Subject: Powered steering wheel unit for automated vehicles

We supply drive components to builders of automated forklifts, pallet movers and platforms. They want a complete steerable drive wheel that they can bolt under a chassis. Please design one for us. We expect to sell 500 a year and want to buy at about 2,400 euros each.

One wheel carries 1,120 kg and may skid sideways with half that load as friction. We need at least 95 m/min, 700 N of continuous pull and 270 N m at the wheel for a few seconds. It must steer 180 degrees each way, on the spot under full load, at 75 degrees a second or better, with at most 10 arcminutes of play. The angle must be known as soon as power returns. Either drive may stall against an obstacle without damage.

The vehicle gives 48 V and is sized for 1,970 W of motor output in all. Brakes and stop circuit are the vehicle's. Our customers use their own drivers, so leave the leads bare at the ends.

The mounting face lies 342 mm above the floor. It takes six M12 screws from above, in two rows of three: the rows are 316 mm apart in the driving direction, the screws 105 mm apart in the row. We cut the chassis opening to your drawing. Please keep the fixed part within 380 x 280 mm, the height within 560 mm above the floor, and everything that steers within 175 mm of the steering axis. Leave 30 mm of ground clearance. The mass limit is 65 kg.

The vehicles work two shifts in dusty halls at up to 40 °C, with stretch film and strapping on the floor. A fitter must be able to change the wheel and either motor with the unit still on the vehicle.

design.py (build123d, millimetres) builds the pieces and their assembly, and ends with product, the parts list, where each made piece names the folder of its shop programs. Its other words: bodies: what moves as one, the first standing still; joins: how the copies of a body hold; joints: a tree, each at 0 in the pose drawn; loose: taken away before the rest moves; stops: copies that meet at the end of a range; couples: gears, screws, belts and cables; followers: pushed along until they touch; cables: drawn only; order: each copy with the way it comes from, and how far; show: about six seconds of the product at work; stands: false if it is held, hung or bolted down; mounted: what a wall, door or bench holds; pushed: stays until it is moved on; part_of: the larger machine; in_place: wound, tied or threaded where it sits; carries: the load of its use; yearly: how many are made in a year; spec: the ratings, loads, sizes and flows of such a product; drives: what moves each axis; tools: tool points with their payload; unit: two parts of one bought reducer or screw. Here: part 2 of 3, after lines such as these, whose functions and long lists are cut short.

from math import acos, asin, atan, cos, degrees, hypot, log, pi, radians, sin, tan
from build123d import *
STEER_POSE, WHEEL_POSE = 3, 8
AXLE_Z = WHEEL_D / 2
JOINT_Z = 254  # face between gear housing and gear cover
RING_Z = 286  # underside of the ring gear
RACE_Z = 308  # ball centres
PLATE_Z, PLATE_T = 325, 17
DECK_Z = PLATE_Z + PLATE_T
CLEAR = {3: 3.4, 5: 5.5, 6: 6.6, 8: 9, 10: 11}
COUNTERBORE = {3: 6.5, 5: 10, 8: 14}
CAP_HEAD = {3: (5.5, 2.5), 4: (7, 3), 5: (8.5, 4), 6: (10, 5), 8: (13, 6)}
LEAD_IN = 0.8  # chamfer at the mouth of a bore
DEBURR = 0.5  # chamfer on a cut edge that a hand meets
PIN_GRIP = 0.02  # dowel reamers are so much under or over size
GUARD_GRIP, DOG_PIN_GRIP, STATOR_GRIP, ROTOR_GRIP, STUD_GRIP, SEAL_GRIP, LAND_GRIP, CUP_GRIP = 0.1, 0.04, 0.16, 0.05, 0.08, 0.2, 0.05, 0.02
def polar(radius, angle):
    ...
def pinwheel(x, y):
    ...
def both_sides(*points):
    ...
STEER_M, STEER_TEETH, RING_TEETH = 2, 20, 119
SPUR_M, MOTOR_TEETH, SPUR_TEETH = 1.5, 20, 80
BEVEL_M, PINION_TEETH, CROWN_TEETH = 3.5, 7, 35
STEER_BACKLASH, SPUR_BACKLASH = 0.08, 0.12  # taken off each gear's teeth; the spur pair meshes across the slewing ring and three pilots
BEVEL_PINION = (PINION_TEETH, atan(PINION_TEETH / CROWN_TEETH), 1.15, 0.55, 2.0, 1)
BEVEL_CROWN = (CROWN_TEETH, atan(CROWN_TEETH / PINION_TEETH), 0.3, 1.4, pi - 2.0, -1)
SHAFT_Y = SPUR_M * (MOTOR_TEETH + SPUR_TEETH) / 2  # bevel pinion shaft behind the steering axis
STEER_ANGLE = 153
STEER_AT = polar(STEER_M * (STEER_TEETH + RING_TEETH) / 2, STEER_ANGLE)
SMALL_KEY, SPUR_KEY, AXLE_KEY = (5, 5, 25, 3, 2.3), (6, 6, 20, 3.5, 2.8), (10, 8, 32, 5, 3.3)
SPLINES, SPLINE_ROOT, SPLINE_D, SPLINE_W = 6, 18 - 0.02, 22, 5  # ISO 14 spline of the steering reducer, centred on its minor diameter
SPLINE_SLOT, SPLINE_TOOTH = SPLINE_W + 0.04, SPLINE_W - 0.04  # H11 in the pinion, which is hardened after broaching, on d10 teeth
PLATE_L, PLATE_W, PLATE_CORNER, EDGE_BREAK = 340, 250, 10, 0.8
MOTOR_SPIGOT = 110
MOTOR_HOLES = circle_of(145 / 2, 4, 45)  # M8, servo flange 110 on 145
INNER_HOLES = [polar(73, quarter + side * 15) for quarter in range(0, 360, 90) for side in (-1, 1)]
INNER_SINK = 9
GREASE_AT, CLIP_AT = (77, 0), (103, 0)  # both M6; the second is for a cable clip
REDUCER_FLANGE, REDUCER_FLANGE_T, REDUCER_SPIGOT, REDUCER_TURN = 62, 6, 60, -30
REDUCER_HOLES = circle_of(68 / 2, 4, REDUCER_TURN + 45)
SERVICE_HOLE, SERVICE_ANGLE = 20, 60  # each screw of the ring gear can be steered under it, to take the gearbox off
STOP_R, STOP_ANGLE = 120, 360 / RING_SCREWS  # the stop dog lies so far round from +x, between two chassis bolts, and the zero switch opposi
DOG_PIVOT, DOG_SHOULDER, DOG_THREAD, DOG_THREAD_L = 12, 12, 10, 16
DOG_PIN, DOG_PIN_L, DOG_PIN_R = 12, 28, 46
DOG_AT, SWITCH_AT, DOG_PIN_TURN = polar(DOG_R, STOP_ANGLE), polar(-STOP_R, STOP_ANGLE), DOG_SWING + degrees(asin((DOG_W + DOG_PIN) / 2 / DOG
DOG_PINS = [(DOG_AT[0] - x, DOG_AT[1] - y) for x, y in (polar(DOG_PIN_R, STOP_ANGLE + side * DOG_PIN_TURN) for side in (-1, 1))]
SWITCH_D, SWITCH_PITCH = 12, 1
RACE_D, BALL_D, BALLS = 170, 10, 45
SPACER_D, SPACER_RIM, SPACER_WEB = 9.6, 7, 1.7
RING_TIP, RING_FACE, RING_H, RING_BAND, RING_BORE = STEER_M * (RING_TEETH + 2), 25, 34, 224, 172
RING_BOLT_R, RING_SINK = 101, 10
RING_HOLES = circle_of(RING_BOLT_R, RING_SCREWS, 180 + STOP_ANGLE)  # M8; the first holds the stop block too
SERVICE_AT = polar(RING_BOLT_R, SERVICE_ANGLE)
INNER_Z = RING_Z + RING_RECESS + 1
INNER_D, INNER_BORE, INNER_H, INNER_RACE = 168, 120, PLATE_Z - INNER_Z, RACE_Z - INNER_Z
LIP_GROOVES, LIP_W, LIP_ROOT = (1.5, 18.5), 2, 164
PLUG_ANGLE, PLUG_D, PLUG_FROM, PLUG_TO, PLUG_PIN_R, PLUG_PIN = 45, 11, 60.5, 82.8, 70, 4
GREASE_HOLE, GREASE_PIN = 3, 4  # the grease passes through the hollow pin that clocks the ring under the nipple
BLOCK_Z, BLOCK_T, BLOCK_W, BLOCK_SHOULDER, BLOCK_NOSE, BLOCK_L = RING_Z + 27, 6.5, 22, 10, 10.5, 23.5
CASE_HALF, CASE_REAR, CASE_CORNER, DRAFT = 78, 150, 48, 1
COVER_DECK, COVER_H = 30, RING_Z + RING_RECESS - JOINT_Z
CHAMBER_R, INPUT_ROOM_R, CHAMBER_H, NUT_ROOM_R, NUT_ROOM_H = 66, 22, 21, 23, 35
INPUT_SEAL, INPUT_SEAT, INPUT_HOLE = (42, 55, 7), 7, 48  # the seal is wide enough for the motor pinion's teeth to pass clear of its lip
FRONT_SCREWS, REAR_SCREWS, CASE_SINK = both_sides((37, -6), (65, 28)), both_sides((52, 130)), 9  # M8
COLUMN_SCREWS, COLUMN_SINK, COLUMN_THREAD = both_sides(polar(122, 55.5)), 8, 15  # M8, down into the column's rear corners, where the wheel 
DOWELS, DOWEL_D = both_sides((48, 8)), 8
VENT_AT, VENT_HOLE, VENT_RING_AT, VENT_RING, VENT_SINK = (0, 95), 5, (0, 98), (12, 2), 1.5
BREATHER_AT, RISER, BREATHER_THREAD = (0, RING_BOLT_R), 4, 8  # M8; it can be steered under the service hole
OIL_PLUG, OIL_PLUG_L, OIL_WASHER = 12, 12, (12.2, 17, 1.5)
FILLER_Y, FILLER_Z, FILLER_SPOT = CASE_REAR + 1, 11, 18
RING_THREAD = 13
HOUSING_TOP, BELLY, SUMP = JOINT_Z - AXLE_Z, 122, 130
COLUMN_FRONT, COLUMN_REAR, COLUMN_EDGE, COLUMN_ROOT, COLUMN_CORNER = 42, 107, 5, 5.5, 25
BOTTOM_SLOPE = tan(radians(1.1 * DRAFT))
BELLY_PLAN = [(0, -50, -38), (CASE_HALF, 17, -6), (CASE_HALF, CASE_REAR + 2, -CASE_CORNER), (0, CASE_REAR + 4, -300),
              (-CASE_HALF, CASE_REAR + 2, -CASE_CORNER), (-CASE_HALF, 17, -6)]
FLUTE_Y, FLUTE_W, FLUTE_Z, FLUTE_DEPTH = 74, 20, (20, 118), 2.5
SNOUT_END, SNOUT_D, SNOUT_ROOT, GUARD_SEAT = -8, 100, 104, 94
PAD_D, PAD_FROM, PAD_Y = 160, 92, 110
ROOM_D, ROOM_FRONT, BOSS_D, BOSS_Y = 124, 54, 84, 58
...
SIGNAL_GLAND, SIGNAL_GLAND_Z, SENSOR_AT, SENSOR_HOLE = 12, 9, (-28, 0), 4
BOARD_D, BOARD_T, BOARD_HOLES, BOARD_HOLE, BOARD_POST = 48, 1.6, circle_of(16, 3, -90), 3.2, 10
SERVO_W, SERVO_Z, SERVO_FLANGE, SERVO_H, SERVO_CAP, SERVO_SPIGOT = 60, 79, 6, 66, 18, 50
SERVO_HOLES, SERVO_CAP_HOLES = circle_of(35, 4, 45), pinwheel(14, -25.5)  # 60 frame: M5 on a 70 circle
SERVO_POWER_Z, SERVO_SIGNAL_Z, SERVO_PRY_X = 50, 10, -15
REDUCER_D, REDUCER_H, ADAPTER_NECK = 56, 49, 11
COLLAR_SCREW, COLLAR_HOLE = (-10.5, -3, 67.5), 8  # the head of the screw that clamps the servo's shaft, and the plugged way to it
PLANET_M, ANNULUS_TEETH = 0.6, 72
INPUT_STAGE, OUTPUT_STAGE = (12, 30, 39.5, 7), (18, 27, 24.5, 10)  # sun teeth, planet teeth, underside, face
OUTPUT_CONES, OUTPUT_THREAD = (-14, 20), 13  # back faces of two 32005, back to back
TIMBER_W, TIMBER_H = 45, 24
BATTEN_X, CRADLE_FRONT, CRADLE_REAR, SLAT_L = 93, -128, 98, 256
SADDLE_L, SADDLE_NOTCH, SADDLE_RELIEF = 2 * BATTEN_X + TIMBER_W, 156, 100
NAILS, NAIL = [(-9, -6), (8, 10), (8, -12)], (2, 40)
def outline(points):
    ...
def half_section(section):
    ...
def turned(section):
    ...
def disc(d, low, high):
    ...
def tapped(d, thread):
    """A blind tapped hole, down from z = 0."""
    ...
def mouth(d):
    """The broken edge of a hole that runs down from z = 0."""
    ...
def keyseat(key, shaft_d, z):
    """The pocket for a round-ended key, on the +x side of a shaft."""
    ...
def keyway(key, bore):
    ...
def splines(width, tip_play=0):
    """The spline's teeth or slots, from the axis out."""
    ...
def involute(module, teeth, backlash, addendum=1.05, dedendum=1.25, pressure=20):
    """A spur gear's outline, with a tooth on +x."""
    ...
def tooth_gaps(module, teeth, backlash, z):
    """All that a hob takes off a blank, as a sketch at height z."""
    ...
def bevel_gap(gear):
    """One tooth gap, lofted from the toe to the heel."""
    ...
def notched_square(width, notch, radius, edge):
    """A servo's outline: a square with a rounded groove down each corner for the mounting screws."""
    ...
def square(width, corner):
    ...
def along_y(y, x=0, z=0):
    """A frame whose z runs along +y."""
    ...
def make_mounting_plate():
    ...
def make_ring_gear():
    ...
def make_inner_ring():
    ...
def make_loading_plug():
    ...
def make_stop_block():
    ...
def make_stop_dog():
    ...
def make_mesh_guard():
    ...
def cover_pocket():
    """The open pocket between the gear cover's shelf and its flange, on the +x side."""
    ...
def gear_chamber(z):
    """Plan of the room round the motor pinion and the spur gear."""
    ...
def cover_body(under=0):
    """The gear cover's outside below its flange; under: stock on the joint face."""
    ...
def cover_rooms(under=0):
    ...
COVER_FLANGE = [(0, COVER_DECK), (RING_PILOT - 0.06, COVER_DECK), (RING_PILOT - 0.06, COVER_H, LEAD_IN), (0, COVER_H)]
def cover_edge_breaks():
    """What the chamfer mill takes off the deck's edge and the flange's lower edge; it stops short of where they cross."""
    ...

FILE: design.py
def make_gear_cover():
    with BuildPart() as cover:
        add(cover_body())
        chamfer(cover.faces().sort_by(Axis.Z)[0].edges(), DEBURR)
        add([cover_pocket(), cover_pocket().mirror(Plane.YZ), cover_rooms()], mode=Mode.SUBTRACT)
        revolve(half_section(COVER_FLANGE), Axis.Z)
        add(cover_edge_breaks(), mode=Mode.SUBTRACT)
        with Locations((0, 0, COVER_H)):
            CounterBoreHole(INPUT_HOLE / 2, INPUT_SEAL[1] / 2, INPUT_SEAT, COVER_H - CHAMBER_H + 3)
            with Locations(*FRONT_SCREWS):
                CounterBoreHole(CLEAR[8] / 2, COUNTERBORE[8] / 2, CASE_SINK)
            with Locations(*DOWELS):
                Hole((DOWEL_D + PIN_GRIP) / 2)
            with Locations(*RING_HOLES):
                add(tapped(8, RING_THREAD), mode=Mode.SUBTRACT)
            with Locations(VENT_RING_AT):
                Hole(VENT_RING[0] / 2 + VENT_RING[1], VENT_SINK)
            with Locations(VENT_AT):
                Hole(VENT_HOLE / 2, COVER_H - CHAMBER_H)
        with Locations((0, 0, COVER_DECK)):
            for places, sink in ((REAR_SCREWS, CASE_SINK), (COLUMN_SCREWS, COLUMN_SINK)):
                with Locations(*places):
                    CounterBoreHole(CLEAR[8] / 2, COUNTERBORE[8] / 2, sink)
        with Locations(along_y(FILLER_Y + 3, z=FILLER_Z)):
            CounterBoreHole(OIL_PLUG / 2, FILLER_SPOT / 2, 3, 2 * OIL_PLUG_L)
        chamfer([e for e in cover.edges().group_by(Axis.Z)[-1].filter_by(GeomType.CIRCLE) if e.radius == INPUT_SEAL[1] / 2], LEAD_IN)
    return cover.part


def housing_body(top=HOUSING_TOP):
    """The gear housing's outside as cast; it is parted at x = 0 and drafted both ways."""
    with BuildPart() as column:
        extrude(Plane.YZ * outline([(COLUMN_FRONT, -PAD_D), (COLUMN_REAR, -PAD_D), (COLUMN_REAR, PAD_D), (COLUMN_FRONT, PAD_D)]), CASE_HALF + 1, taper=1.1 * DRAFT)
        extrude(Plane.XZ * outline([(0, -CASE_HALF), (CASE_HALF, CASE_HALF * (BOTTOM_SLOPE - 1), -COLUMN_CORNER), (CASE_HALF, SUMP), (0, SUMP)]), -CASE_REAR, mode=Mode.INTERSECT)
        fillet([e for e in column.edges() if e.center().X > 1 and e.center().Z < SUMP - 1 and abs(e.tangent_at(0.5).Y) < 0.5], COLUMN_EDGE)
    with BuildPart() as belly:
        extrude(Plane.YZ * outline([(-CASE_HALF, BELLY), (2 * CASE_REAR, BELLY), (2 * CASE_REAR, top + 20), (-CASE_HALF, top + 20)]), CASE_HALF + 1, taper=1.1 * DRAFT)
        extrude(outline(BELLY_PLAN), top, mode=Mode.INTERSECT)
    with BuildPart() as root:
        front, rear, under, flare = COLUMN_FRONT + 0.2, COLUMN_REAR - 0.2, BELLY + 0.2, COLUMN_ROOT + 1
        extrude(Plane.YZ * outline([(front, under - flare), (rear, under - flare), (rear, under, -COLUMN_ROOT), (rear + flare, under), (rear + flare, under + 4), (front - flare, under + 4), (front - flare, under),
                                    (front, under, -COLUMN_ROOT)]), CASE_HALF - COLUMN_EDGE - 1, taper=1.1 * DRAFT)
    with BuildPart() as body:
        add([column.part, belly.part, root.part])
        with BuildSketch(Plane.YZ.offset(CASE_HALF)):
            with Locations((FLUTE_Y, sum(FLUTE_Z) / 2)):
                SlotOverall(FLUTE_Z[1] - FLUTE_Z[0], FLUTE_W, rotation=90)
        extrude(amount=-FLUTE_DEPTH, taper=45, mode=Mode.SUBTRACT)
        mirror(about=Plane.YZ)
        with Locations(along_y(0)):
            add(turned([(0, 0), (SNOUT_D, 0), (SNOUT_ROOT, COLUMN_FRONT - 1, -5), (SNOUT_ROOT + 12, COLUMN_FRONT + 2), (0, COLUMN_FRONT + 2)]))
            add(turned([(0, PAD_FROM - 8), (PAD_D - 12, PAD_FROM - 8), (PAD_D, PAD_FROM), (PAD_D, PAD_Y), (0, PAD_Y)]))
    return body.part


def housing_room():
    """What the core leaves open: the bevel gear's room, two oil galleries and the spur gears' sump."""
    with BuildPart() as sump:
        extrude(gear_chamber(SUMP), HOUSING_TOP - SUMP)
        fillet(sump.edges().group_by(Axis.Z)[0], 3)
    with BuildPart() as room:
        with Locations(along_y(0)):
            add(turned([(0, BOSS_Y), (BOSS_D - 6, BOSS_Y), (BOSS_D, ROOM_FRONT, -3), (ROOM_D, ROOM_FRONT, -5), (ROOM_D, PAD_Y), (0, PAD_Y)]))
        with BuildSketch(Plane.XY.offset(GALLERY_Z)):
            with Locations(*both_sides((sum(GALLERY_X) / 2, sum(GALLERY_Y) / 2 + 1))):
                RectangleRounded(GALLERY_X[1] - GALLERY_X[0], GALLERY_Y[1] - GALLERY_Y[0] - 2, 10)
        extrude(amount=SUMP + 3 - GALLERY_Z)
        add(sump.part)
    return room.part


def make_gear_housing():
    with BuildPart() as housing:
        add(housing_body())
        chamfer(housing.edges().group_by(Axis.Z)[-1], DEBURR)
        chamfer([e for e in housing.edges().filter_by(GeomType.CIRCLE) if abs(e.arc_center.Y - PAD_Y) < 0.01 and e.radius == PAD_D / 2], DEBURR)
        with Locations(along_y(0)):
            add(turned([(0, SNOUT_END), (GUARD_SEAT + GUARD_GRIP, SNOUT_END, LEAD_IN), (GUARD_SEAT + GUARD_GRIP, 0), (0, 0)]))
        add(housing_room(), mode=Mode.SUBTRACT)
        with Locations(along_y(0)):
            add([turned(AXLE_BORE), *[disc(AXLE_CLIP[1], y, y + CLIP_GROOVE) for y in CLIP_GROOVES]], mode=Mode.SUBTRACT)
        with Locations((0, SHAFT_Y)):
            add(turned(SHAFT_BORE), mode=Mode.SUBTRACT)
            with Locations(*[(x, y, CARTRIDGE_SEAT) for x, y in CARTRIDGE_HOLES]):
                add(tapped(5, CARTRIDGE_THREAD), mode=Mode.SUBTRACT)
        with Locations(along_y(PAD_Y)):
            add(turned([(0, 0), (OPENING_D + 2 * LEAD_IN, 0), (OPENING_D, -LEAD_IN), (OPENING_D, -OPENING_DEPTH), (0, -OPENING_DEPTH)]), mode=Mode.SUBTRACT)
            with Locations(*PAD_HOLES):
                add(tapped(6, PAD_THREAD), mode=Mode.SUBTRACT)
        with Locations((0, 0, HOUSING_TOP)):
            for places, d in ((FRONT_SCREWS + REAR_SCREWS, 8), (DOWELS, DOWEL_D - PIN_GRIP)):
                with Locations(*places):
                    Hole(d / 2, HOUSING_TOP - BELLY + 1)
            with Locations(*COLUMN_SCREWS):
                add(tapped(8, COLUMN_THREAD), mode=Mode.SUBTRACT)
    return housing.part


def make_axle_cover():
    with BuildPart() as cover:
        revolve(half_section(LID_SECTION), Axis.Z)
        with Locations((0, 0, LID_H)):
            with Locations(*PAD_HOLES):
                Hole(CLEAR[6] / 2)
            with Locations(*LID_JACKS):
                Hole(6 / 2)
            with Locations(DRAIN_AT):
                Hole(OIL_PLUG / 2)
    return cover.part


def spur(section, module, teeth, backlash, low, high, broached):
    with BuildPart() as gear:
        revolve(half_section(section), Axis.Z)
        extrude(tooth_gaps(module, teeth, backlash, low), high - low, mode=Mode.SUBTRACT)
        extrude(broached, max(p[1] for p in section), mode=Mode.SUBTRACT)
    return gear.part


def make_steering_pinion():
    return spur(STEER_PINION_SECTION, STEER_M, STEER_TEETH, STEER_BACKLASH, 0, STEER_FACE, splines(SPLINE_SLOT))


def make_motor_pinion():
    return spur(MOTOR_PINION_SECTION, SPUR_M, MOTOR_TEETH, SPUR_BACKLASH, 0, MOTOR_PINION_FACE, keyway(SMALL_KEY, MOTOR_PINION_BORE))


def make_spur_gear():
    with BuildPart() as gear:
        add(spur(SPUR_SECTION, SPUR_M, SPUR_TEETH, SPUR_BACKLASH, SPUR_FROM, SPUR_TO, keyway(SPUR_KEY, SPUR_BORE)))
        with Locations(*ACCESS_HOLES):
            Hole(ACCESS_D / 2)
    return gear.part


def make_bevel_pinion_shaft():
    with BuildPart() as shaft:
        revolve(half_section(PINION_SECTION), Axis.Z)
        with PolarLocations(0, PINION_TEETH):
            add(bevel_gap(BEVEL_PINION), mode=Mode.SUBTRACT)
        add(keyseat(SPUR_KEY, SPUR_BORE, SPUR_KEY_Z), mode=Mode.SUBTRACT)
    return shaft.part


def make_bevel_gear():
    with BuildPart() as gear:
        revolve(half_section(CROWN_SECTION), Axis.Z)
        with PolarLocations(0, CROWN_TEETH):
            add(bevel_gap(BEVEL_CROWN), mode=Mode.SUBTRACT)
        extrude(keyway(AXLE_KEY, CROWN_BORE), CROWN_BACK, both=True, mode=Mode.SUBTRACT)
    return gear.part


def make_end_washer():
    return turned(END_WASHER_SECTION)


def make_shaft_cone_spacer():
    return turned(SHAFT_CONE_SPACER)


def make_pinion_cartridge():
    with BuildPart() as cartridge:
        revolve(half_section(CARTRIDGE_SECTION), Axis.Z)
        with Locations(*[(x, y, CARTRIDGE_TOP) for x, y in CARTRIDGE_HOLES]):
            Hole(CLEAR[5] / 2)
    return cartridge.part


def make_shaft_shim():
    with BuildPart() as shim:
        with BuildSketch():
            Circle(CARTRIDGE_FLANGE / 2)
            Circle(SHIM_BORE / 2, mode=Mode.SUBTRACT)
            with Locations(*CARTRIDGE_HOLES):
                Circle(CLEAR[5] / 2, mode=Mode.SUBTRACT)
        extrude(amount=SHIM)
    return shim.part


def make_axle_cone_spacer():
    return turned(AXLE_CONE_SPACER)


def make_seal_ring():
    return turned(LAND_SECTION)


def make_string_guard():
    return turned(GUARD_SECTION)


def make_clamp_plate():
    with BuildPart() as plate:
        revolve(half_section(CLAMP_SECTION), Axis.Z)
        with Locations(*CLAMP_HOLES):
            Hole(CLEAR[8] / 2)
    return plate.part


# ======== Axle and wheel

NOSE_DEPTH = 8


def make_axle():
    with BuildPart() as axle:
        revolve(half_section(AXLE_SECTION), Axis.Z)
        add(turned([(0, AXLE_NOSE), (NOSE_MOUTH, AXLE_NOSE), (NOSE_HOLE, AXLE_NOSE + (NOSE_MOUTH - NOSE_HOLE) / 2), (NOSE_HOLE, AXLE_NOSE + NOSE_DEPTH),
                    (0, AXLE_NOSE + NOSE_DEPTH + 0.18 * NOSE_HOLE)]), mode=Mode.SUBTRACT)
        with Locations(*STUD_HOLES):
            Hole(STUD_D / 2)
        with Locations(*[(x, y, AXLE_END) for x, y in CLAMP_HOLES]):
            add(tapped(8, CLAMP_THREAD), mode=Mode.SUBTRACT)
        add(keyseat(AXLE_KEY, CROWN_BORE, AXLE_KEY_Z), mode=Mode.SUBTRACT)
    return axle.part


def make_wheel_core():
    with BuildPart() as core:
        revolve(half_section(CORE_SECTION), Axis.Z)
        with Locations(*STUD_HOLES):
            Hole(CLEAR[STUD_D] / 2)
        with Locations(*[Pos(x, y, SEAT_Z) * Rot(180, 0, 0) for x, y in JACK_HOLES]):
            CounterSinkHole(8 / 2, JACK_MOUTH / 2, counter_sink_angle=90)
    return core.part


def make_tread():
    return turned(TREAD_SECTION)


# ======== Traction motor

MOTOR_PLAN = [(*p, size) for corner in zip(pinwheel(MOTOR_W / 2, MOTOR_FLAT / 2), pinwheel(MOTOR_NOTCH, MOTOR_FLAT / 2), pinwheel(MOTOR_FLAT / 2, MOTOR_NOTCH), pinwheel(MOTOR_FLAT / 2, MOTOR_W / 2))
              for p, size in zip(corner, (-1.5, -5, -5, -1.5))]
CAP_PLAN = notched_square(CAP_W, CAP_NOTCH, CAP_NOTCH_R, 3)


def motor_profile():
    """The extrusion's outline, with its cooling grooves."""
    with BuildSketch() as profile:
        add(outline(MOTOR_PLAN))
        for radius, start, count in ((MOTOR_W / 2, 0, GROOVES), ((MOTOR_NOTCH + MOTOR_FLAT / 2) * cos(radians(45)), 45, CORNER_GROOVES)):
            with PolarLocations(radius, 4, start):
                with GridLocations(0, GROOVE_PITCH, 1, count):
                    RectangleRounded(2 * GROOVE_DEPTH, GROOVE_W, 1, mode=Mode.SUBTRACT)
        with Locations((0, MOTOR_W / 2)):
            Rectangle(GLAND_BAND - GROOVE_W, 2 * GROOVE_DEPTH, align=(Align.CENTER, Align.MAX))
        with Locations(*TIE_HOLES):
            Circle(TIE_PORT / 2, mode=Mode.SUBTRACT)
    return profile.sketch


def make_motor_housing():
    with BuildPart() as housing:
        extrude(motor_profile(), MOTOR_BODY_H)
        revolve(half_section(MOTOR_BORE_SECTION), Axis.Z, mode=Mode.SUBTRACT)
        with Locations(along_y(MOTOR_W / 2, z=POWER_GLAND_Z)):
            Hole(POWER_GLAND / 2, MOTOR_W / 4)
    return housing.part


def make_motor_flange():
    with BuildPart() as flange:
        extrude(outline(square(MOTOR_W, MOTOR_CORNER)), MOTOR_FLANGE_T)
        chamfer(flange.edges().filter_by(Plane.XY), DEBURR)
        Hole(MOTOR_SPIGOT / 2 - 5)
        revolve(half_section(FLANGE_SECTION), Axis.Z)
        add(disc(FRONT_CLIP[1], FRONT_CLIP_Z, FRONT_CLIP_Z + FRONT_CLIP[2] + 0.1), mode=Mode.SUBTRACT)
        with Locations(*MOTOR_HOLES):
            Hole(CLEAR[8] / 2)
        with Locations(*TIE_HOLES):
            Hole(5 / 2)
    return flange.part


def make_rear_shield():
    with BuildPart() as shield:
        extrude(outline(MOTOR_PLAN), SHIELD_T)
        chamfer(shield.edges().group_by(Axis.Z)[-1], EDGE_BREAK)
        chamfer(shield.edges().group_by(Axis.Z)[0], DEBURR)
        Hole(STATOR_D / 2 - 2)
        revolve(half_section(SHIELD_SECTION), Axis.Z)
        with Locations((0, 0, SHIELD_T)):
            with Locations(*TIE_HOLES):
                CounterBoreHole(CLEAR[5] / 2, COUNTERBORE[5] / 2, TIE_SINK)
                add(mouth(COUNTERBORE[5]), mode=Mode.SUBTRACT)
            with Locations(*CAP_HOLES, *BOARD_HOLES):
                Hole(3 / 2)
            with Locations(SENSOR_AT):  # for the thermistor's lead
                Hole(SENSOR_HOLE / 2)
            with Locations(EARTH_AT):
                Hole(4 / 2)
    return shield.part


def cap_shell(plan, height, edge, holes, sink, recess):
    """An encoder cap's outside, with a recess from the side for each screw's head, and a sunk strip below it."""
    with BuildPart() as cap:
        extrude(outline(plan), height)
        fillet(cap.edges().group_by(Axis.Z)[-1], edge)
        with BuildSketch():
            with PolarLocations(0, 4):
                with Locations((holes[0][0], STRIP_DEPTH - STRIP_R - plan[0][0])):
                    SlotOverall(STRIP_W, 2 * STRIP_R)
        extrude(amount=height, mode=Mode.SUBTRACT)
        with BuildSketch(Plane.XY.offset(height - sink)):
            with PolarLocations(0, 4):
                x, y = holes[0]
                with Locations((x, y - recess / 2)):
                    SlotCenterToCenter(recess, recess, rotation=90)
        extrude(amount=sink, mode=Mode.SUBTRACT)
        with Locations(*holes):
            Hole(CLEAR[3] / 2)
    return cap.part


def pry_notch(x, width):
    """In the front of a cap or case of that width, up from z = 0."""
    with BuildPart() as notch:
        with BuildSketch():
            with Locations((x, -width / 2)):
                SlotOverall(2 * PRY_DEPTH, PRY_W, rotation=90)
        extrude(amount=PRY_H)
    return notch.part


def make_encoder_cap():
    with BuildPart() as cap:
        add(cap_shell(CAP_PLAN, CAP_H, CAP_EDGE, CAP_HOLES, CAP_SINK, CAP_RECESS))
        add([disc(CAP_ROOM, 0, CAP_ROOM_H), disc(CAP_DISC, CAP_H - 0.5, CAP_H), pry_notch(PRY_X, CAP_W)], mode=Mode.SUBTRACT)
        with Locations(along_y(CAP_W / 2, z=SIGNAL_GLAND_Z)):
            Hole(SIGNAL_GLAND / 2, CAP_W / 4)
    return cap.part

def make_motor_shaft():
    with BuildPart() as shaft:
        revolve(half_section(MOTOR_SHAFT_SECTION), Axis.Z)
        with Locations(Pos(0, 0, SHAFT_TIP) * Rot(180, 0, 0)):
            add(tapped(5, END_THREAD), mode=Mode.SUBTRACT)
        add(keyseat(SMALL_KEY, MOTOR_PINION_BORE, MOTOR_KEY_Z), mode=Mode.SUBTRACT)
    return shaft.part


def make_magnet_holder():
    return turned(HOLDER_SECTION)


def make_encoder_board():
    with BuildPart() as board:
        with BuildSketch():
            Circle(BOARD_D / 2)
            with Locations(*BOARD_HOLES):
                Circle(BOARD_HOLE / 2, mode=Mode.SUBTRACT)
        extrude(amount=BOARD_T)
    return board.part


# ======== Cradle

def timber(length):
    with BuildPart() as board:
        Box(length, TIMBER_W, TIMBER_H, align=(Align.CENTER, Align.CENTER, Align.MIN))
    return board.part


def make_cradle_batten():
    return timber(CRADLE_REAR - CRADLE_FRONT)


def make_cradle_slat():
    return timber(SLAT_L)


SADDLE_LEDGE, SADDLE_FLOOR = AXLE_Z - CASE_HALF + BOTTOM_SLOPE * SADDLE_RELIEF / 2 - TIMBER_H, AXLE_Z - PAD_D / 2 - 1 - TIMBER_H


def make_cradle_saddle():
    with BuildPart() as saddle:
        add(timber(SADDLE_L))
        for width, floor in ((SADDLE_NOTCH, SADDLE_LEDGE), (SADDLE_RELIEF, SADDLE_FLOOR)):
            with Locations((0, 0, floor)):
                Box(width, TIMBER_W, TIMBER_H, align=(Align.CENTER, Align.CENTER, Align.MIN), mode=Mode.SUBTRACT)
    return saddle.part


# ======== Bought parts

def hexagon(across_flats, low, high, edge):
    """A hexagon with its corners turned off at both ends."""
    with BuildPart() as prism:
        with BuildSketch(Plane.XY.offset(low)):
            RegularPolygon(across_flats / 2, 6, major_radius=False)
        extrude(amount=high - low)
        land, wide = 0.97 * across_flats, 1.17 * across_flats
        add(turned([(0, low), (land, low), (wide, low + edge), (wide, high - edge), (land, high), (0, high)]), mode=Mode.INTERSECT)
    return prism.part


def socket_head(section, key, top, depth):
    with BuildPart() as screw:
        revolve(half_section(section), Axis.Z)
        with BuildSketch(Plane.XY.offset(top)):
            RegularPolygon(key / 2, 6, major_radius=False)
        extrude(amount=-depth, mode=Mode.SUBTRACT)
    return screw.part


def make_cap_screw(d, length):
    head, key = CAP_HEAD[d]
    return socket_head([(0, -length), (d, -length, min(0.12 * d, 0.6)), (d, 0), (head, 0), (head, d, d / 12), (0, d)], key, d, 0.55 * d)


def make_sunk_screw(d, length):
    return socket_head([(0, -length), (d, -length, 0.5), (d, -0.62 * d), (2.24 * d, 0), (0, 0)], 0.6 * d, 0, 0.4 * d)


def make_nut(d, across_flats, height):
    with BuildPart() as nut:
        add(hexagon(across_flats, 0, height, across_flats / 18))
        Hole(d / 2)
    return nut.part


def make_lock_nut():
    """A slotted bearing nut with a nylon ring."""
    with BuildPart() as nut:
        revolve(half_section([(NUT_D, 0), (32, 0, 0.8), (32, NUT_H - 3), (28, NUT_H - 3), (28, NUT_H, 1), (NUT_D, NUT_H)]), Axis.Z)
        with PolarLocations(16, 4):
            Box(4, 5, 3 * NUT_H, mode=Mode.SUBTRACT)
    return nut.part


def make_earth_lug():
    """A crimped ring terminal; its barrel points to +y."""
    with BuildPart() as lug:
        with BuildSketch():
            Circle(9.5 / 2)
            Rectangle(4, LUG_L - 7, align=(Align.CENTER, Align.MIN))
            Circle(4.3 / 2, mode=Mode.SUBTRACT)
        extrude(amount=-LUG_T)
        with Locations(along_y(LUG_L - 8.5, z=-LUG_BARREL / 2 - 0.1)):
            add(turned(tube(4.5, LUG_BARREL, 8.5, 0)))
    return lug.part


def make_washer(bore, outside, thick):
    return turned(tube(bore, outside, thick, 0))


def make_dowel(d, length):
    return turned([(0, 0), (d, 0, d / 10), (d, length, d / 10), (0, length)])


def make_spring_pin(d, length):
    """Drawn a little over its hole's size."""
    with BuildPart() as pin:
        revolve(half_section([(0.6 * d, 0), (d + 0.08, 0, 0.5), (d + 0.08, length, 0.5), (0.6 * d, length)]), Axis.Z)
        with Locations((d / 2, 0, length / 2)):
            Box(d, d / 10, length, mode=Mode.SUBTRACT)
    return pin.part


def make_key(key):
    with BuildPart() as bar:
        with BuildSketch(Plane.YZ):
            SlotOverall(key[2], key[0], rotation=90)
        extrude(amount=key[1])
    return bar.part


def make_stud():
    knurl = STUD_D + STUD_GRIP
    return turned([(0, -38), (STUD_D, -38, 1.2), (STUD_D, -FLANGE_T + 1), (knurl, -FLANGE_T + 2), (knurl, 0), (15, 0), (15, 3, 0.8), (0, 3)])


def make_ball():
    with BuildPart() as ball:
        Sphere(BALL_D / 2)
    return ball.part


def spacer_section(top):
    return [(0, -2.2), (SPACER_RIM, -2.2), (SPACER_D, -1), (SPACER_D, top - 1.6), (SPACER_RIM, top), (0, top)]


def make_ball_spacer():
    reach = (BALL_D + SPACER_WEB) / 2
    with BuildPart() as spacer:
        revolve(half_section(spacer_section(2.2)), Axis.Z)
        with Locations((0, 0, reach), (0, 0, -reach)):
            Sphere(BALL_D / 2, mode=Mode.SUBTRACT)
    return spacer.part


def make_closing_spacer():
    """Flat toward the last ball, which goes in between two of these."""
    with BuildPart() as spacer:
        revolve(half_section(spacer_section(3.15)), Axis.Z)
        with Locations((0, 0, -(BALL_D + SPACER_WEB) / 2)):
            Sphere(BALL_D / 2, mode=Mode.SUBTRACT)
    return spacer.part


def make_race_seal():
    return turned([(LIP_ROOT, 0), (INNER_D + 1, 0), (RING_BORE + 0.3, 0.8), (RING_BORE + 0.3, 1.3), (INNER_D + 1, LIP_W), (LIP_ROOT, LIP_W)])


def make_shaft_seal(shaft, outside, width):
    """Its closed side is z = 0."""
    return turned([(shaft + 1.5, 0), (outside + SEAL_GRIP, 0, 0.4), (outside + SEAL_GRIP, width, 0.4), (outside - 3, width), (outside - 3, 1.6), (shaft + 4.5, 1.6), (shaft + 4.5, width - 2.8), (shaft + 1, width - 2.8), (shaft - 0.3, width - 4)])


def make_o_ring(bore, cord):
    with BuildPart() as ring:
        Torus((bore + cord) / 2, cord / 2)
    return ring.part


def make_retaining_ring(bore, groove, thick):
    with BuildPart() as ring:
        with BuildSketch():
            Circle(groove / 2)
            with Locations((1, 0)):
                Circle(0.43 * bore, mode=Mode.SUBTRACT)
            with Locations((groove / 2, 0)):
                Rectangle(bore / 2, bore / 5, mode=Mode.SUBTRACT)
        extrude(amount=thick)
    return ring.part


def make_shoulder_screw():
    d, top = DOG_PIVOT - 0.05, DOG_SHOULDER + 9
    return socket_head([(0, -DOG_THREAD_L), (DOG_THREAD, -DOG_THREAD_L, 0.6), (DOG_THREAD, 0), (d, 0), (d, DOG_SHOULDER), (18, DOG_SHOULDER), (18, top, 0.6), (0, top)], 6, top, 5)


def roller_track(bearing):
    """The cup's track: diameters at its thin and its thick face."""
    bore, outside = bearing[:2]
    return outside - 0.16 * (outside - bore), outside - 0.42 * (outside - bore)


def make_cup(bearing):
    """Outer ring of a tapered roller bearing; z = 0 is the cone's back face."""
    _, outside, width, cup = bearing
    wide, narrow = roller_track(bearing)
    return turned([(wide, width - cup), (outside, width - cup, 0.2), (outside, width, 0.5), (narrow, width)])


def make_cone(bearing):
    """Inner ring, with its rollers as one band."""
    bore, outside, width, cup = bearing
    wide, narrow = (d - 0.04 for d in roller_track(bearing))
    rib, front = bore + 0.42 * (outside - bore), width - cup
    track = lambda z: wide + (narrow - wide) * (z - front) / cup
    return turned([(bore, 0, 0.6), (rib, 0), (rib, front + 0.6), (track(front + 0.6), front + 0.6), (track(width - 1.5), width - 1.5), (bore + 7, width - 1.5), (bore + 7, width), (bore, width, 0.3)])


def ball_track(bearing, play):
    """Where the two rings of a ball bearing run on each other."""
    d, width = bearing[3] + play, bearing[2]
    return [(d, 0), (d, width / 2 - 2), (d - 2, width / 2), (d, width / 2 + 2), (d, width)]


def make_inner_race(bearing):
    return turned([(bearing[0], bearing[2], 0.3), (bearing[0], 0, 0.3), *ball_track(bearing, 0)])


def make_outer_race(bearing):
    return turned([(bearing[1], bearing[2], 0.3), (bearing[1], 0, 0.3), *ball_track(bearing, 0.06)])


def make_wave_spring():
    """A wave washer as it sits, pressed down from its free height and drawn a little into shield and bearing."""
    rise = WAVE_GAP + 2 * WAVE_BITE - WAVE_T
    wave = [(angle, rise * (1 + cos(radians(WAVES * angle))) / 2 - WAVE_BITE) for angle in range(0, 360, 15)]
    with BuildPart() as spring:
        with BuildLine():
            rims = [Spline(*[(*polar(d / 2, angle), z) for angle, z in wave], periodic=True) for d in (WAVE_BORE, WAVE_D)]
        add(Solid.extrude(Face.make_surface_from_curves(*rims), (0, 0, WAVE_T)))
    return spring.part


def make_stator(outside, bore, stack, ends):
    """Twelve wound teeth in a laminated ring."""
    with BuildPart() as stator:
        revolve(half_section(tube(bore, outside, stack, 0.4)), Axis.Z)
        with PolarLocations(bore / 2, 12, 15):
            Box(4, bore / 25, 3 * stack, mode=Mode.SUBTRACT)
        with BuildSketch(Plane.XY.offset(-ends)):
            with PolarLocations((0.54 * bore + 0.45 * outside) / 2, 12):
                RectangleRounded(0.45 * outside - 0.54 * bore, 0.26 * bore, bore / 20)
        extrude(amount=stack + 2 * ends)
    return stator.part


def make_rotor(outside, bore, stack):
    """Ten magnets on a steel hub."""
    with BuildPart() as rotor:
        revolve(half_section(tube(bore, outside, stack, 0.4)), Axis.Z)
        with PolarLocations(outside / 2, 10):
            Box(outside / 10, outside / 25, 3 * stack, mode=Mode.SUBTRACT)
    return rotor.part


def make_gland(thread, across_flats, height, bore):
    nut = 1.1 * across_flats
    with BuildPart() as gland:
        revolve(half_section([(0, -8), (thread, -8, 0.5), (thread, 5.5), (nut, 5.5), (nut, height - 5), (nut - 4, height), (0, height)]), Axis.Z)
        add(hexagon(across_flats, 0, 3.5, 0.6))
        Hole(bore / 2)
    return gland.part


def make_power_gland():
    bore = 17
    with BuildPart() as gland:
        add([make_gland(POWER_GLAND, 29, 29, bore), disc(bore, 12, 24)])
        with Locations(*pinwheel(LEAD_PITCH, LEAD_PITCH)):
            Hole(INSERT_HOLE / 2)
    return gland.part


def make_oil_plug():
    return socket_head([(0, -OIL_PLUG_L), (OIL_PLUG, -OIL_PLUG_L, 0.8), (OIL_PLUG, 0), (17, 0), (17, 3, 0.5), (0, 3)], 6, 3, 7)


def make_service_plug():
    return socket_head([(0, -10), (SERVICE_HOLE, -10, 0.8), (SERVICE_HOLE, 0), (24, 0), (24, 3, 0.8), (0, 3)], 8, 3, 6)


def make_breather():
    with BuildPart() as vent:
        add([hexagon(11, 0, 3, 0.4), disc(8, -6, 0)])
        with Locations((0, 0, 3)):
            CounterSinkHole(3 / 2, 3)
    return vent.part


def make_grease_nipple():
    with BuildPart() as nipple:
        revolve(half_section([(0, -6), (6, -6, 0.5), (6, 3), (4.5, 4), (4.5, 5), (6.5, 6.5, -1.5), (4, 9.5), (0, 9.5)]), Axis.Z)
        add(hexagon(7, 0, 3, 0.4))
        Hole(2 / 2)
    return nipple.part


def make_post():
    with BuildPart() as post:
        add([hexagon(5, 0, BOARD_POST, 0.2), disc(3, -4, 0)])
        add(disc(3, 2, BOARD_POST), mode=Mode.SUBTRACT)
    return post.part


SWITCH_L = 35


def make_zero_switch():
    return turned([(0, 0), (SWITCH_D, 0, 0.5), (SWITCH_D, SWITCH_L - 3), (10, SWITCH_L - 3), (10, SWITCH_L, 1), (0, SWITCH_L)])


def make_nail():
    return turned([(0, -NAIL[1]), (NAIL[0], 3 - NAIL[1]), (NAIL[0], -0.6), (3.5, -0.6), (3.5, 0), (0, 0)])


def make_unit_bearing(bore, outside, width):
    """A bearing inside the servo or the reducer."""
    low, high = bore + 0.3 * (outside - bore), bore + 0.7 * (outside - bore)
    return turned([(bore + 0.04, 0), (low, 0), (low, 0.6), (high, 0.6), (high, 0), (outside, 0), (outside, width), (high, width), (high, width - 0.6), (low, width - 0.6), (low, width), (bore + 0.04, width)])


SERVO_PLAN = notched_square(SERVO_W, 20, 4.5, 2)


def make_servo_case():
    with BuildPart() as case:
        extrude(outline(square(SERVO_W, 2.5)), SERVO_FLANGE)
        extrude(outline(SERVO_PLAN), SERVO_H)
        chamfer(case.edges().group_by(Axis.Z)[-1], EDGE_BREAK)
        with Locations((0, 0, SERVO_H - PRY_H)):
            add(pry_notch(SERVO_PRY_X, SERVO_W), mode=Mode.SUBTRACT)
        add(disc(SERVO_SPIGOT - 0.04, -3, 0))
        add(turned([(0, -3), (22, -3), (22, 0), (32, 0), (32, 9), (52, 9), (52, 55), (26, 55), (26, 63), (14, 63), (14, SERVO_H), (0, SERVO_H)]), mode=Mode.SUBTRACT)
        with Locations(*SERVO_HOLES):
            Hole(CLEAR[5] / 2, SERVO_FLANGE)
        with Locations(*SERVO_CAP_HOLES):
            add(disc(3, SERVO_H - 8, SERVO_H), mode=Mode.SUBTRACT)
        with Locations(along_y(SERVO_W / 2, z=SERVO_POWER_Z)):  # outlet of the power cable
            add(disc(13, 0, 6))
            Hole(8.5 / 2, 7)
    return case.part


def make_servo_cap():
    with BuildPart() as cap:
        plan = notched_square(SERVO_W - 1, 20, 4.5, 2)
        add(cap_shell(plan, SERVO_CAP, 1.5, SERVO_CAP_HOLES, CAP_SINK, 7))
        with BuildPart(mode=Mode.INTERSECT) as seam:
            extrude(outline(plan), SERVO_CAP + 1)
            chamfer(seam.edges().group_by(Axis.Z)[0], EDGE_BREAK)
        add(disc(46, 0, SERVO_CAP - 2), mode=Mode.SUBTRACT)
        with Locations(along_y(SERVO_W / 2 - 1, z=SERVO_SIGNAL_Z)):  # outlet of the encoder cable
            add(disc(11, 0, 6))
            Hole(6.5 / 2, 7)
    return cap.part


def make_servo_rotor():
    with BuildPart() as rotor:
        revolve(half_section([(0, -25), (14, -25, 0.5), (14, 0), (15, 0), (15, 9), (18, 9), (18, 55), (10, 55), (10, 63), (6, 63), (6, SERVO_H + 3), (0, SERVO_H + 3)]), Axis.Z)
        with Locations((0, 0, 16)):
            add(make_rotor(28, 17, 30))
    return rotor.part


def make_servo_encoder():
    with BuildPart() as encoder:
        revolve(half_section([(0, 5), (36, 5), (36, 0), (40, 0), (40, 6.6), (0, 6.6)]), Axis.Z)
        with Locations((0, 0, 4.5)):
            Box(5, 5, 1)
        with Locations((0, 12, 9.5)):
            Box(14, 6, 6)
    return encoder.part


def planet_teeth(teeth, low, face, backlash=0.06, addendum=0.8, dedendum=1.1):
    return Solid.extrude(Plane.XY.offset(low) * involute(PLANET_M, teeth, backlash, addendum, dedendum, 25), (0, 0, face))


def orbit(stage):
    return PLANET_M * (stage[0] + stage[1]) / 2


def make_reducer_body():
    with BuildPart() as body:
        with BuildSketch():
            RectangleRounded(REDUCER_FLANGE, REDUCER_FLANGE, 6, rotation=REDUCER_TURN)
            Circle(REDUCER_D / 2 - 1, mode=Mode.SUBTRACT)
        extrude(amount=REDUCER_FLANGE_T)
        pilot, seat, lower, upper = REDUCER_SPIGOT - 0.04, SHAFT_BEARING[1], OUTPUT_CONES[0] + SHAFT_BEARING[2], OUTPUT_CONES[1] - SHAFT_BEARING[2]
        revolve(half_section([(26, REDUCER_NOSE), (pilot, REDUCER_NOSE, 1), (pilot, 0), (REDUCER_D, 0), (REDUCER_D, REDUCER_H, 0.5), (40, REDUCER_H), (40, 20), (seat, 20), (seat, upper),
                              (seat - 6, upper), (seat - 6, lower), (seat, lower), (seat, REDUCER_NOSE + 1.5), (26, REDUCER_NOSE + 1.5)]), Axis.Z)
        add(planet_teeth(ANNULUS_TEETH, 20, REDUCER_H - 20, -0.06, 1.1, 0.75), mode=Mode.SUBTRACT)
        with Locations(*REDUCER_HOLES):
            Hole(CLEAR[5] / 2)
    return body.part


def make_reducer_adapter():
    top = SERVO_Z - REDUCER_H
    with BuildPart() as adapter:
        extrude(Plane.XY.offset(ADAPTER_NECK) * outline(square(SERVO_W, 2.5)), top - ADAPTER_NECK)
        add(turned([(0, ADAPTER_NECK), (REDUCER_D + 8, ADAPTER_NECK), (REDUCER_D + 28, ADAPTER_NECK + 6), (REDUCER_D + 28, top), (0, top)]), mode=Mode.INTERSECT)
        add(turned([(0, 0), (REDUCER_D, 0, 0.5), (REDUCER_D, ADAPTER_NECK), (0, ADAPTER_NECK)]))
        add(turned([(0, 0), (26, 0), (26, 2), (32, 2), (32, 9), (36, 9), (36, top - 3.5), (SERVO_SPIGOT, top - 3.5), (SERVO_SPIGOT, top), (0, top)]), mode=Mode.SUBTRACT)
        with Locations(*SERVO_HOLES):
            add(disc(5, top - 12, top), mode=Mode.SUBTRACT)
        with Locations(Pos(COLLAR_SCREW[0], -SERVO_W / 2, COLLAR_SCREW[2] - REDUCER_H) * Rot(90, 0, 0)):  # way to the collar's screw
            Hole(COLLAR_HOLE / 2, SERVO_W / 2 - 8)
    return adapter.part


def make_adapter_plug():
    return turned([(0, -5), (COLLAR_HOLE + 0.04, -5, 0.5), (COLLAR_HOLE + 0.04, 0), (COLLAR_HOLE + 3, 0), (COLLAR_HOLE + 3, 1, 0.5), (0, 1)])


def make_reducer_input(sun_angle):
    x, y, z = COLLAR_SCREW
    with BuildPart() as sun:
        add(planet_teeth(INPUT_STAGE[0], INPUT_STAGE[2], INPUT_STAGE[3] + 1), rotation=(0, 0, sun_angle))
        revolve(half_section([(0, 47.5), (20, 47.5, 1), (20, 58), (23, 58), (23, 62), (31, 62, 0.5), (31, 73, 0.5), (14, 73), (14, 53), (0, 53)]), Axis.Z)
        with Locations((x, 0, z + 1)):
            Box(14, 1, 15, mode=Mode.SUBTRACT)
        with Locations(along_y(y, x, z)):
            add(turned([(0, -12), (7.4, -12), (7.4, 0), (4.4, 0), (4.4, -y), (4, -y), (4, 18), (0, 18)]), mode=Mode.SUBTRACT)
    return sun.part


def carrier(stage, thick):
    """A disc with three planet pins."""
    with BuildPart() as plate:
        add(disc(37, stage[2] - 0.1 - thick, stage[2] - 0.1))
        with PolarLocations(orbit(stage), 3):
            add(turned([(0, stage[2] - 1), (6, stage[2] - 1), (6, stage[2] + stage[3] + 0.1), (8, stage[2] + stage[3] + 0.1), (8, stage[2] + stage[3] + 0.7), (0, stage[2] + stage[3] + 0.7)]))
    return plate.part


def make_reducer_carrier():
    with BuildPart() as middle:
        add([carrier(INPUT_STAGE, 4), planet_teeth(OUTPUT_STAGE[0], OUTPUT_STAGE[2], OUTPUT_STAGE[3] + 1.5)])
    return middle.part


def make_reducer_output():
    end, collar, journal, (lower, upper) = REDUCER_END, REDUCER_COLLAR, SHAFT_BEARING[0], OUTPUT_CONES
    with BuildPart() as output:
        add(carrier(OUTPUT_STAGE, 4))
        revolve(half_section([(0, end), (SPLINE_ROOT, end), (SPLINE_ROOT, collar), (journal, collar), (journal, lower - 2), (31, lower - 2), (31, lower), (journal, lower),
                              (journal, upper), (31, upper), (31, upper + 1), (0, upper + 1)]), Axis.Z)
        extrude(Plane.XY.offset(end) * splines(SPLINE_TOOTH, 0.16), collar - end)
        add(disc(5, end, end + OUTPUT_THREAD), mode=Mode.SUBTRACT)
    return output.part


def make_planet(stage):
    with BuildPart() as planet:
        add(planet_teeth(*stage[1:]))
        Hole(6.04 / 2)
    return planet.part


# ======== Places

def meshed(angle, teeth, mate, toward):
    """Angle of a gear that lies in the direction toward from one at angle, so that their teeth mesh."""
    return (toward + 180 + 180 / mate - (angle - toward) * teeth / mate) % 360


def planets(stage, angle):
    """Places of a stage's planets on a carrier at that angle, and the angle of its sun."""
    spin = lambda a: a - a * ANNULUS_TEETH / stage[1]
    places = [Pos(*polar(orbit(stage), a)) * Rot(0, 0, spin(a)) for a in (angle, angle + 120, angle + 240)]
    return places, meshed(spin(angle), stage[1], stage[0], angle + 180)


def each(frame, points, z):
    return [frame * Pos(x, y, z) for x, y in points]


FLIP = Rot(180, 0, 0)
SHAFT_POSE = (90 - (WHEEL_POSE + 180 / CROWN_TEETH - 270) * CROWN_TEETH / PINION_TEETH) % 360
ROTOR_POSE = STEER_POSE + meshed(SHAFT_POSE, SPUR_TEETH, MOTOR_TEETH, -90)
OUTPUT_POSE = meshed(STEER_POSE, RING_TEETH, STEER_TEETH, STEER_ANGLE)
OUTPUT_PLANETS, CARRIER_POSE = planets(OUTPUT_STAGE, OUTPUT_POSE)
INPUT_PLANETS, SERVO_POSE = planets(INPUT_STAGE, CARRIER_POSE)

STEERED = Rot(0, 0, STEER_POSE)
COVER = STEERED * Pos(0, 0, JOINT_Z)
HOUSING = STEERED * Pos(0, 0, AXLE_Z)
AXLE = HOUSING * along_y(0)
WHEEL = AXLE * Rot(0, 0, WHEEL_POSE)
LID = AXLE * Pos(0, 0, PAD_Y)
OIL_PORTS = [LID * Pos(*DRAIN_AT, LID_H), COVER * along_y(FILLER_Y, z=FILLER_Z)]
BORE = HOUSING * Pos(0, SHAFT_Y, 0)
SHAFT = BORE * Rot(0, 0, SHAFT_POSE)
BLOCK = STEERED * Pos(*RING_HOLES[0], BLOCK_Z) * Rot(0, 0, 180 + STOP_ANGLE)
DOG = Pos(*DOG_AT, PLATE_Z - DOG_SHOULDER) * Rot(0, 0, STOP_ANGLE)
DECK = Pos(0, 0, DECK_Z)
ROTOR = DECK * Rot(0, 0, ROTOR_POSE)
EARTH = DECK * Pos(*EARTH_AT, SHIELD_Z + WINDING_ROOM_H)
REDUCER = DECK * Pos(*STEER_AT)
OUTPUT = REDUCER * Rot(0, 0, OUTPUT_POSE)
MESH = Pos(*STEER_AT, RING_Z) * Rot(0, 0, STEER_ANGLE)
SERVO = REDUCER * Pos(0, 0, SERVO_Z)
SLAT_Y, SADDLE_Y = CRADLE_FRONT + TIMBER_W / 2, CRADLE_REAR - TIMBER_W / 2
SWITCH_Z = BLOCK_Z + BLOCK_T + 1
BOARD_Z = CAP_Z + BOARD_POST + BOARD_T  # the board hangs with its parts toward the magnet

# The balls lie spacer to spacer; two longer spacers beside the last ball take up what is left of the circle.
BALL_STEP = 2 * degrees(asin((BALL_D + SPACER_WEB + 0.02) / RACE_D))
BALL_ANGLES = sorted((180 + (k - (BALLS - 2) / 2) * BALL_STEP for k in range(BALLS - 1)), key=lambda a: abs(a - 180)) + [0]
SPACER_ANGLES = sorted((180 + (k - (BALLS - 1) / 2) * BALL_STEP for k in range(BALLS)), key=lambda a: abs(a - 180))


SPACER_R = RACE_D / 2 * cos(radians(BALL_STEP / 2))


def in_race(angle, radius):
    return Rot(0, 0, PLUG_ANGLE + angle) * Pos(radius, 0, RACE_Z) * Rot(90 if angle < 180 else -90, 0, 0)


# ======== Cables: they lie on the plate in tied coils, with bare ends for the vehicle's drivers

ZERO_LEAD = [(-101, -38, 376), (-96, -20, 390), (-116, 18, 416), (-100, 23, 436), (-93, 10, 461), (-106, -21, 461), (-109, -42, 435), (-117, -80, 416), (-106, -87, 396), (-81, -65, 383),
             (-61, -70, 407), (-83, -98, 425), (-110, -73, 408), (-79, -48, 417), (-53, -75, 405), (-56, -84, 375), (-83, -80, 359), (-110, -78, 376),
             (-111, -74, 405), (-78, -71, 422), (-46, -75, 403), (-48, -82, 367), (-82, -86, 351), (-114, -84, 371), (-112, -78, 406), (-74, -76, 423),
             (-38, -80, 403), (-40, -87, 365), (-79, -91, 349), (-115, -88, 369), (-114, -82, 409), (-69, -79, 427), (-24, -84, 405), (-27, -92, 365),
             (-74, -98, 348), (-113, -75, 366), (-112, -81, 417), (-132, -116, 392), (-108, -105, 356), (-64, -103, 347), (-25, -96, 349), (5, -88, 352)]
SERVO_POWER = [(-117, 178, 468), (-57, 169, 449), (-58, 81, 442), (-97, 10, 434), (-135, -26, 424), (-161, -38, 395), (-155, -35, 360), (-122, -25, 347),
               (-86, 1, 369), (-84, 8, 406), (-104, -13, 430), (-119, -44, 417), (-116, -66, 378), (-127, -74, 360), (-149, -76, 353), (-174, -70, 363),
               (-191, -60, 378)]
SERVO_SIGNAL = [(-117, 160, 494), (-75, 155, 471), (-64, 81, 459), (-89, 31, 440), (-115, 6, 415), (-147, -11, 396), (-145, -40, 385), (-116, -52, 386),
                (-93, -37, 407), (-105, -6, 417), (-133, 2, 397), (-141, -18, 370), (-118, -27, 353), (-91, -16, 362), (-86, 13, 395), (-69, 48, 419),
                (-54, 85, 390), (-55, 99, 355)]
TRACTION_SIGNAL = [(-3, 100, 472), (-24, 124, 454), (-54, 108, 436), (-76, 62, 434), (-94, 12, 422), (-111, -33, 403), (-148, -30, 394), (-152, 8, 400),
                   (-114, 20, 411), (-90, 1, 391), (-110, -21, 360), (-134, -48, 372), (-122, -61, 403), (-91, -43, 408), (-76, -19, 371), (-71, 19, 358),
                   (-70, 51, 377)]
PHASE_RED = [(9, 145, 430), (67, 146, 389), (120, 69, 382), (138, 21, 376), (131, -30, 366), (125, -80, 357), (130, -125, 346), (156, -136, 332), (180, -116, 336),
             (192, -52, 353), (163, -25, 373), (130, -53, 363), (134, -88, 346), (156, -107, 362), (168, -86, 384), (155, -38, 382), (151, 30, 379), (153, 70, 383)]
PHASE_WHITE = [(4, 148, 436), (71, 151, 389), (121, 55, 380), (139, 9, 383), (142, -35, 382), (137, -87, 370), (149, -125, 355), (181, -122, 340), (193, -88, 350),
               (181, -40, 360), (147, -21, 371), (120, -51, 367), (108, -107, 352), (124, -136, 341), (158, -129, 345), (180, -70, 354), (155, -10, 360),
               (133, 50, 364), (118, 90, 361)]
EARTH_GREEN = [(9, 145, 436), (70, 149, 395), (102, 55, 378), (117, 22, 386), (132, -24, 383), (128, -72, 366), (139, -105, 358), (164, -112, 347), (197, -94, 341),
               (201, -48, 352), (177, -2, 366), (135, -20, 373), (107, -60, 359), (109, -97, 349), (145, -101, 346), (174, -54, 349), (154, 0, 365), (123, 25, 369),
               (112, 56, 373)]
PHASE_BLACK = [(3, 148, 429), (63, 147, 380), (114, 70, 364), (129, 3, 377), (134, -42, 373), (133, -99, 353), (156, -122, 350), (185, -108, 350), (185, -68, 359),
               (167, -34, 376), (140, -28, 377), (100, -55, 368), (77, -100, 357), (89, -135, 343), (122, -140, 344), (167, -93, 348), (159, -30, 355),
               (139, 40, 347), (112, 75, 349)]
SWITCH_CORES = [("blue", (23, -78, 369)), ("brown", (32, -72, 376)), ("black", (35, -80, 372))]
SERVO_CORES = [("red", (-221, -62, 388)), ("white", (-216, -58, 399)), ("black", (-208, -55, 410)), ("green", (-218, -66, 395))]
# Inside the motor, each phase ends on its coil and the earth lead in its lug
COIL_Z, LUG_Z = DECK_Z + STACK_Z + STACK + WINDING_END + LEAD_D / 2, EARTH.position.Z - LUG_BARREL / 2
TRACTION_LEADS = [("red", 1, -1, [(19, 32, COIL_Z), (8, 40, COIL_Z)], PHASE_RED), ("black", -1, -1, [(-19, 32, COIL_Z), (-8, 40, COIL_Z)], PHASE_BLACK),
                  ("white", -1, 1, [(-2, 33, COIL_Z), (-LEAD_PITCH, 42, COIL_Z + 3)], PHASE_WHITE),
                  ("#14a58a", 1, 1, [(EARTH_AT[0], EARTH_AT[1] + LUG_L, LUG_Z), (31, 20, LUG_Z - 2), (22, 30, LUG_Z - 7), (9, 38, LUG_Z - 12)], EARTH_GREEN)]


def cable(d, colour, points):
    """A cable through points on the plate's body; at each it heads from the one before to the one after."""
    heads = [(Vector(b) - Vector(a)).normalized() for a, b in zip(points[:1] + points, points[1:] + points[-1:])]
    return {"d": d, "finish": colour if colour == "copper" else f"{colour} plastic", "through": [["frame", list(p), [round(v, 3) for v in head]] for p, head in zip(points, heads)]}


def rearward(x, z, *ys):
    return [(x, y, z) for y in ys]


def cores(d, route, ends):
    """The stripped cores that fan out of a cable's end, and their bare tips."""
    on = Vector(route[-1]) + (Vector(route[-1]) - Vector(route[-2])).normalized() * 7
    bare = lambda end: tuple(Vector(end) - (Vector(end) - on).normalized() * 5)
    return [piece for colour, end in ends for piece in (cable(d, colour, [route[-1], tuple((on + Vector(end) / 4) / 1.25), bare(end)]), cable(round(0.8 * d, 1), "copper", [bare(end), end]))]


def tie(colour, centre, radius, normal):
    plane = Plane(centre, z_dir=normal)
    return cable(1.8, colour, [tuple(plane.from_local_coords(polar(radius, angle))) for angle in range(0, 391, 30)])


if __name__ == "__main__":
    m8x25, m3x20 = make_cap_screw(8, 25), make_cap_screw(3, 20)
    end_washer, end_screw = make_end_washer(), make_sunk_screw(5, 16)
    shaft_cup, shaft_cone, axle_cup, axle_cone = make_cup(SHAFT_BEARING), make_cone(SHAFT_BEARING), make_cup(AXLE_BEARING), make_cone(AXLE_BEARING)
    shaft_seats = [Pos(0, 0, LOWER_CONE), Pos(0, 0, UPPER_CONE) * FLIP]
    axle_seats = [Pos(0, 0, INNER_CONE) * FLIP, Pos(0, 0, OUTER_CONE)]
    output_seats = [Pos(0, 0, OUTPUT_CONES[0]), Pos(0, 0, OUTPUT_CONES[1]) * FLIP]
    washer_seats = [ROTOR * Pos(0, 0, MOTOR_PINION_Z - DECK_Z) * FLIP, OUTPUT * Pos(0, 0, STEER_Z + STEER_SINK - DECK_Z) * FLIP]
    copies = lambda places, piece: [place * piece for place in places]
    assembly = Compound(children=[
        Pos(0, 0, PLATE_Z) * make_mounting_plate(),  # Mounting plate-1
        Pos(0, 0, INNER_Z) * make_inner_ring(),  # Inner ring-1
        *copies(each(DECK, INNER_HOLES, -INNER_SINK), make_cap_screw(8, 16)),  # Inner ring screw
        Pos(0, 0, RACE_Z) * Rot(0, 0, PLUG_ANGLE) * Rot(0, 90, 0) * Pos(0, 0, PLUG_FROM) * make_loading_plug(),  # Loading plug-1
        Pos(*polar(PLUG_PIN_R, PLUG_ANGLE), INNER_Z + 2) * make_spring_pin(PLUG_PIN, 24),  # Plug pin-1
        *copies([in_race(a, RACE_D / 2) for a in BALL_ANGLES], make_ball()),  # Ball
        *copies([in_race(a, SPACER_R) for a in SPACER_ANGLES[:-2]], make_ball_spacer()),  # Ball spacer
        *copies([in_race(a, SPACER_R) for a in SPACER_ANGLES[-2:]], make_closing_spacer()),  # Closing spacer
        *copies([Pos(0, 0, INNER_Z + z) for z in LIP_GROOVES], make_race_seal()),  # Race seal
        DECK * Pos(*GREASE_AT) * make_grease_nipple(),  # Grease nipple-1
        Pos(*GREASE_AT, PLATE_Z - 8) * make_spring_pin(GREASE_PIN, 12),  # Grease pin-1
        DECK * Pos(*SERVICE_AT) * make_service_plug(),  # Service plug-1
        Pos(*SWITCH_AT, SWITCH_Z) * make_zero_switch(),  # Zero switch-1
        DECK * Pos(*SWITCH_AT) * make_nut(SWITCH_D, 18, 6),  # Switch nut-1
        DOG * make_stop_dog(),  # Stop dog-1
        Pos(*DOG_AT, PLATE_Z) * FLIP * make_shoulder_screw(),  # Dog screw-1
        *copies(each(DECK, DOG_PINS, -DOG_PIN_L), make_dowel(DOG_PIN, DOG_PIN_L)),  # Dog pin
        MESH * make_mesh_guard(),  # Mesh guard-1
        *copies([place * FLIP for place in each(MESH, MESH_HOLES, MESH_SINK)], make_cap_screw(5, 40)),  # Guard screw
        STEERED * Pos(0, 0, RING_Z) * make_ring_gear(),  # Ring gear-1
        *copies(each(STEERED, RING_HOLES[1:], RING_Z + RING_H - RING_SINK), m8x25),  # Ring gear screw
        BLOCK * make_stop_block(),  # Stop block-1
        BLOCK * Pos(0, 0, BLOCK_T) * make_sunk_screw(8, 35),  # Block screw-1
        COVER * make_gear_cover(),  # Gear cover-1
        *copies(each(COVER, FRONT_SCREWS, COVER_H - CASE_SINK), make_cap_screw(8, 45)),  # Long cover screw
        *copies(each(COVER, REAR_SCREWS, COVER_DECK - CASE_SINK) + each(COVER, COLUMN_SCREWS, COVER_DECK - COLUMN_SINK), make_cap_screw(8, 35)),  # Short cover screw
        *copies(each(COVER, DOWELS, -12), make_dowel(DOWEL_D, 24)),  # Dowel
        COVER * Pos(0, 0, COVER_H - INPUT_SEAT + INPUT_SEAL[2]) * FLIP * make_shaft_seal(*INPUT_SEAL),  # Input seal-1
        COVER * Pos(*VENT_RING_AT, COVER_H - VENT_SINK / 2) * make_o_ring(*VENT_RING),  # Vent O-ring-1
        STEERED * Pos(*BREATHER_AT, RING_Z + RING_H) * make_breather(),  # Breather-1

        HOUSING * make_gear_housing(),  # Gear housing-1
        LID * make_axle_cover(),  # Axle cover-1
        LID * Pos(0, 0, sum(ORING_GROOVE) / 2) * make_o_ring(*ORING),  # Cover O-ring-1
        *copies(each(LID, PAD_HOLES, LID_FLANGE), make_cap_screw(6, 16)),  # Axle cover screw
        *copies(OIL_PORTS, make_washer(*OIL_WASHER)),  # Copper washer
        *copies([port * Pos(0, 0, OIL_WASHER[2]) for port in OIL_PORTS], make_oil_plug()),  # Oil plug
        SHAFT * make_bevel_pinion_shaft(),  # Bevel pinion shaft-1
        BORE * Pos(0, 0, CARTRIDGE_SEAT) * make_shaft_shim(),  # Shaft shim-1
        BORE * make_pinion_cartridge(),  # Pinion cartridge-1
        *copies(each(BORE, CARTRIDGE_HOLES, CARTRIDGE_TOP), make_cap_screw(5, 12)),  # Cartridge screw
        *copies([BORE * seat for seat in shaft_seats], shaft_cup),  # Shaft bearing cup
        *copies([SHAFT * seat for seat in shaft_seats], shaft_cone),  # Shaft bearing cone
        SHAFT * Pos(0, 0, SHAFT_CUPS[0]) * make_shaft_cone_spacer(),  # Shaft cone spacer-1
        SHAFT * Pos(0, 0, SHAFT_CUPS[1] - SHIM) * make_washer(*SHAFT_SLEEVE, SHIM),  # Shaft cone shim-1
        SHAFT * Pos(SPUR_BORE / 2 - SPUR_KEY[3], 0, SPUR_KEY_Z) * make_key(SPUR_KEY),  # Spur gear key-1
        SHAFT * Pos(0, 0, UPPER_CONE) * make_spur_gear(),  # Spur gear-1
        SHAFT * Pos(0, 0, NUT_Z) * make_lock_nut(),  # Pinion nut-1
        WHEEL * make_axle(),  # Axle-1
        WHEEL * Pos(0, 0, LAND_Y) * make_seal_ring(),  # Seal ring-1
        *copies([AXLE * seat for seat in axle_seats], axle_cup),  # Axle bearing cup
        *copies([WHEEL * seat for seat in axle_seats], axle_cone),  # Axle bearing cone
        WHEEL * Pos(0, 0, AXLE_CUPS[0]) * make_axle_cone_spacer(),  # Axle cone spacer-1
        WHEEL * Pos(0, 0, AXLE_CUPS[1] - SHIM) * make_washer(*AXLE_SLEEVE, SHIM),  # Axle cone shim-1
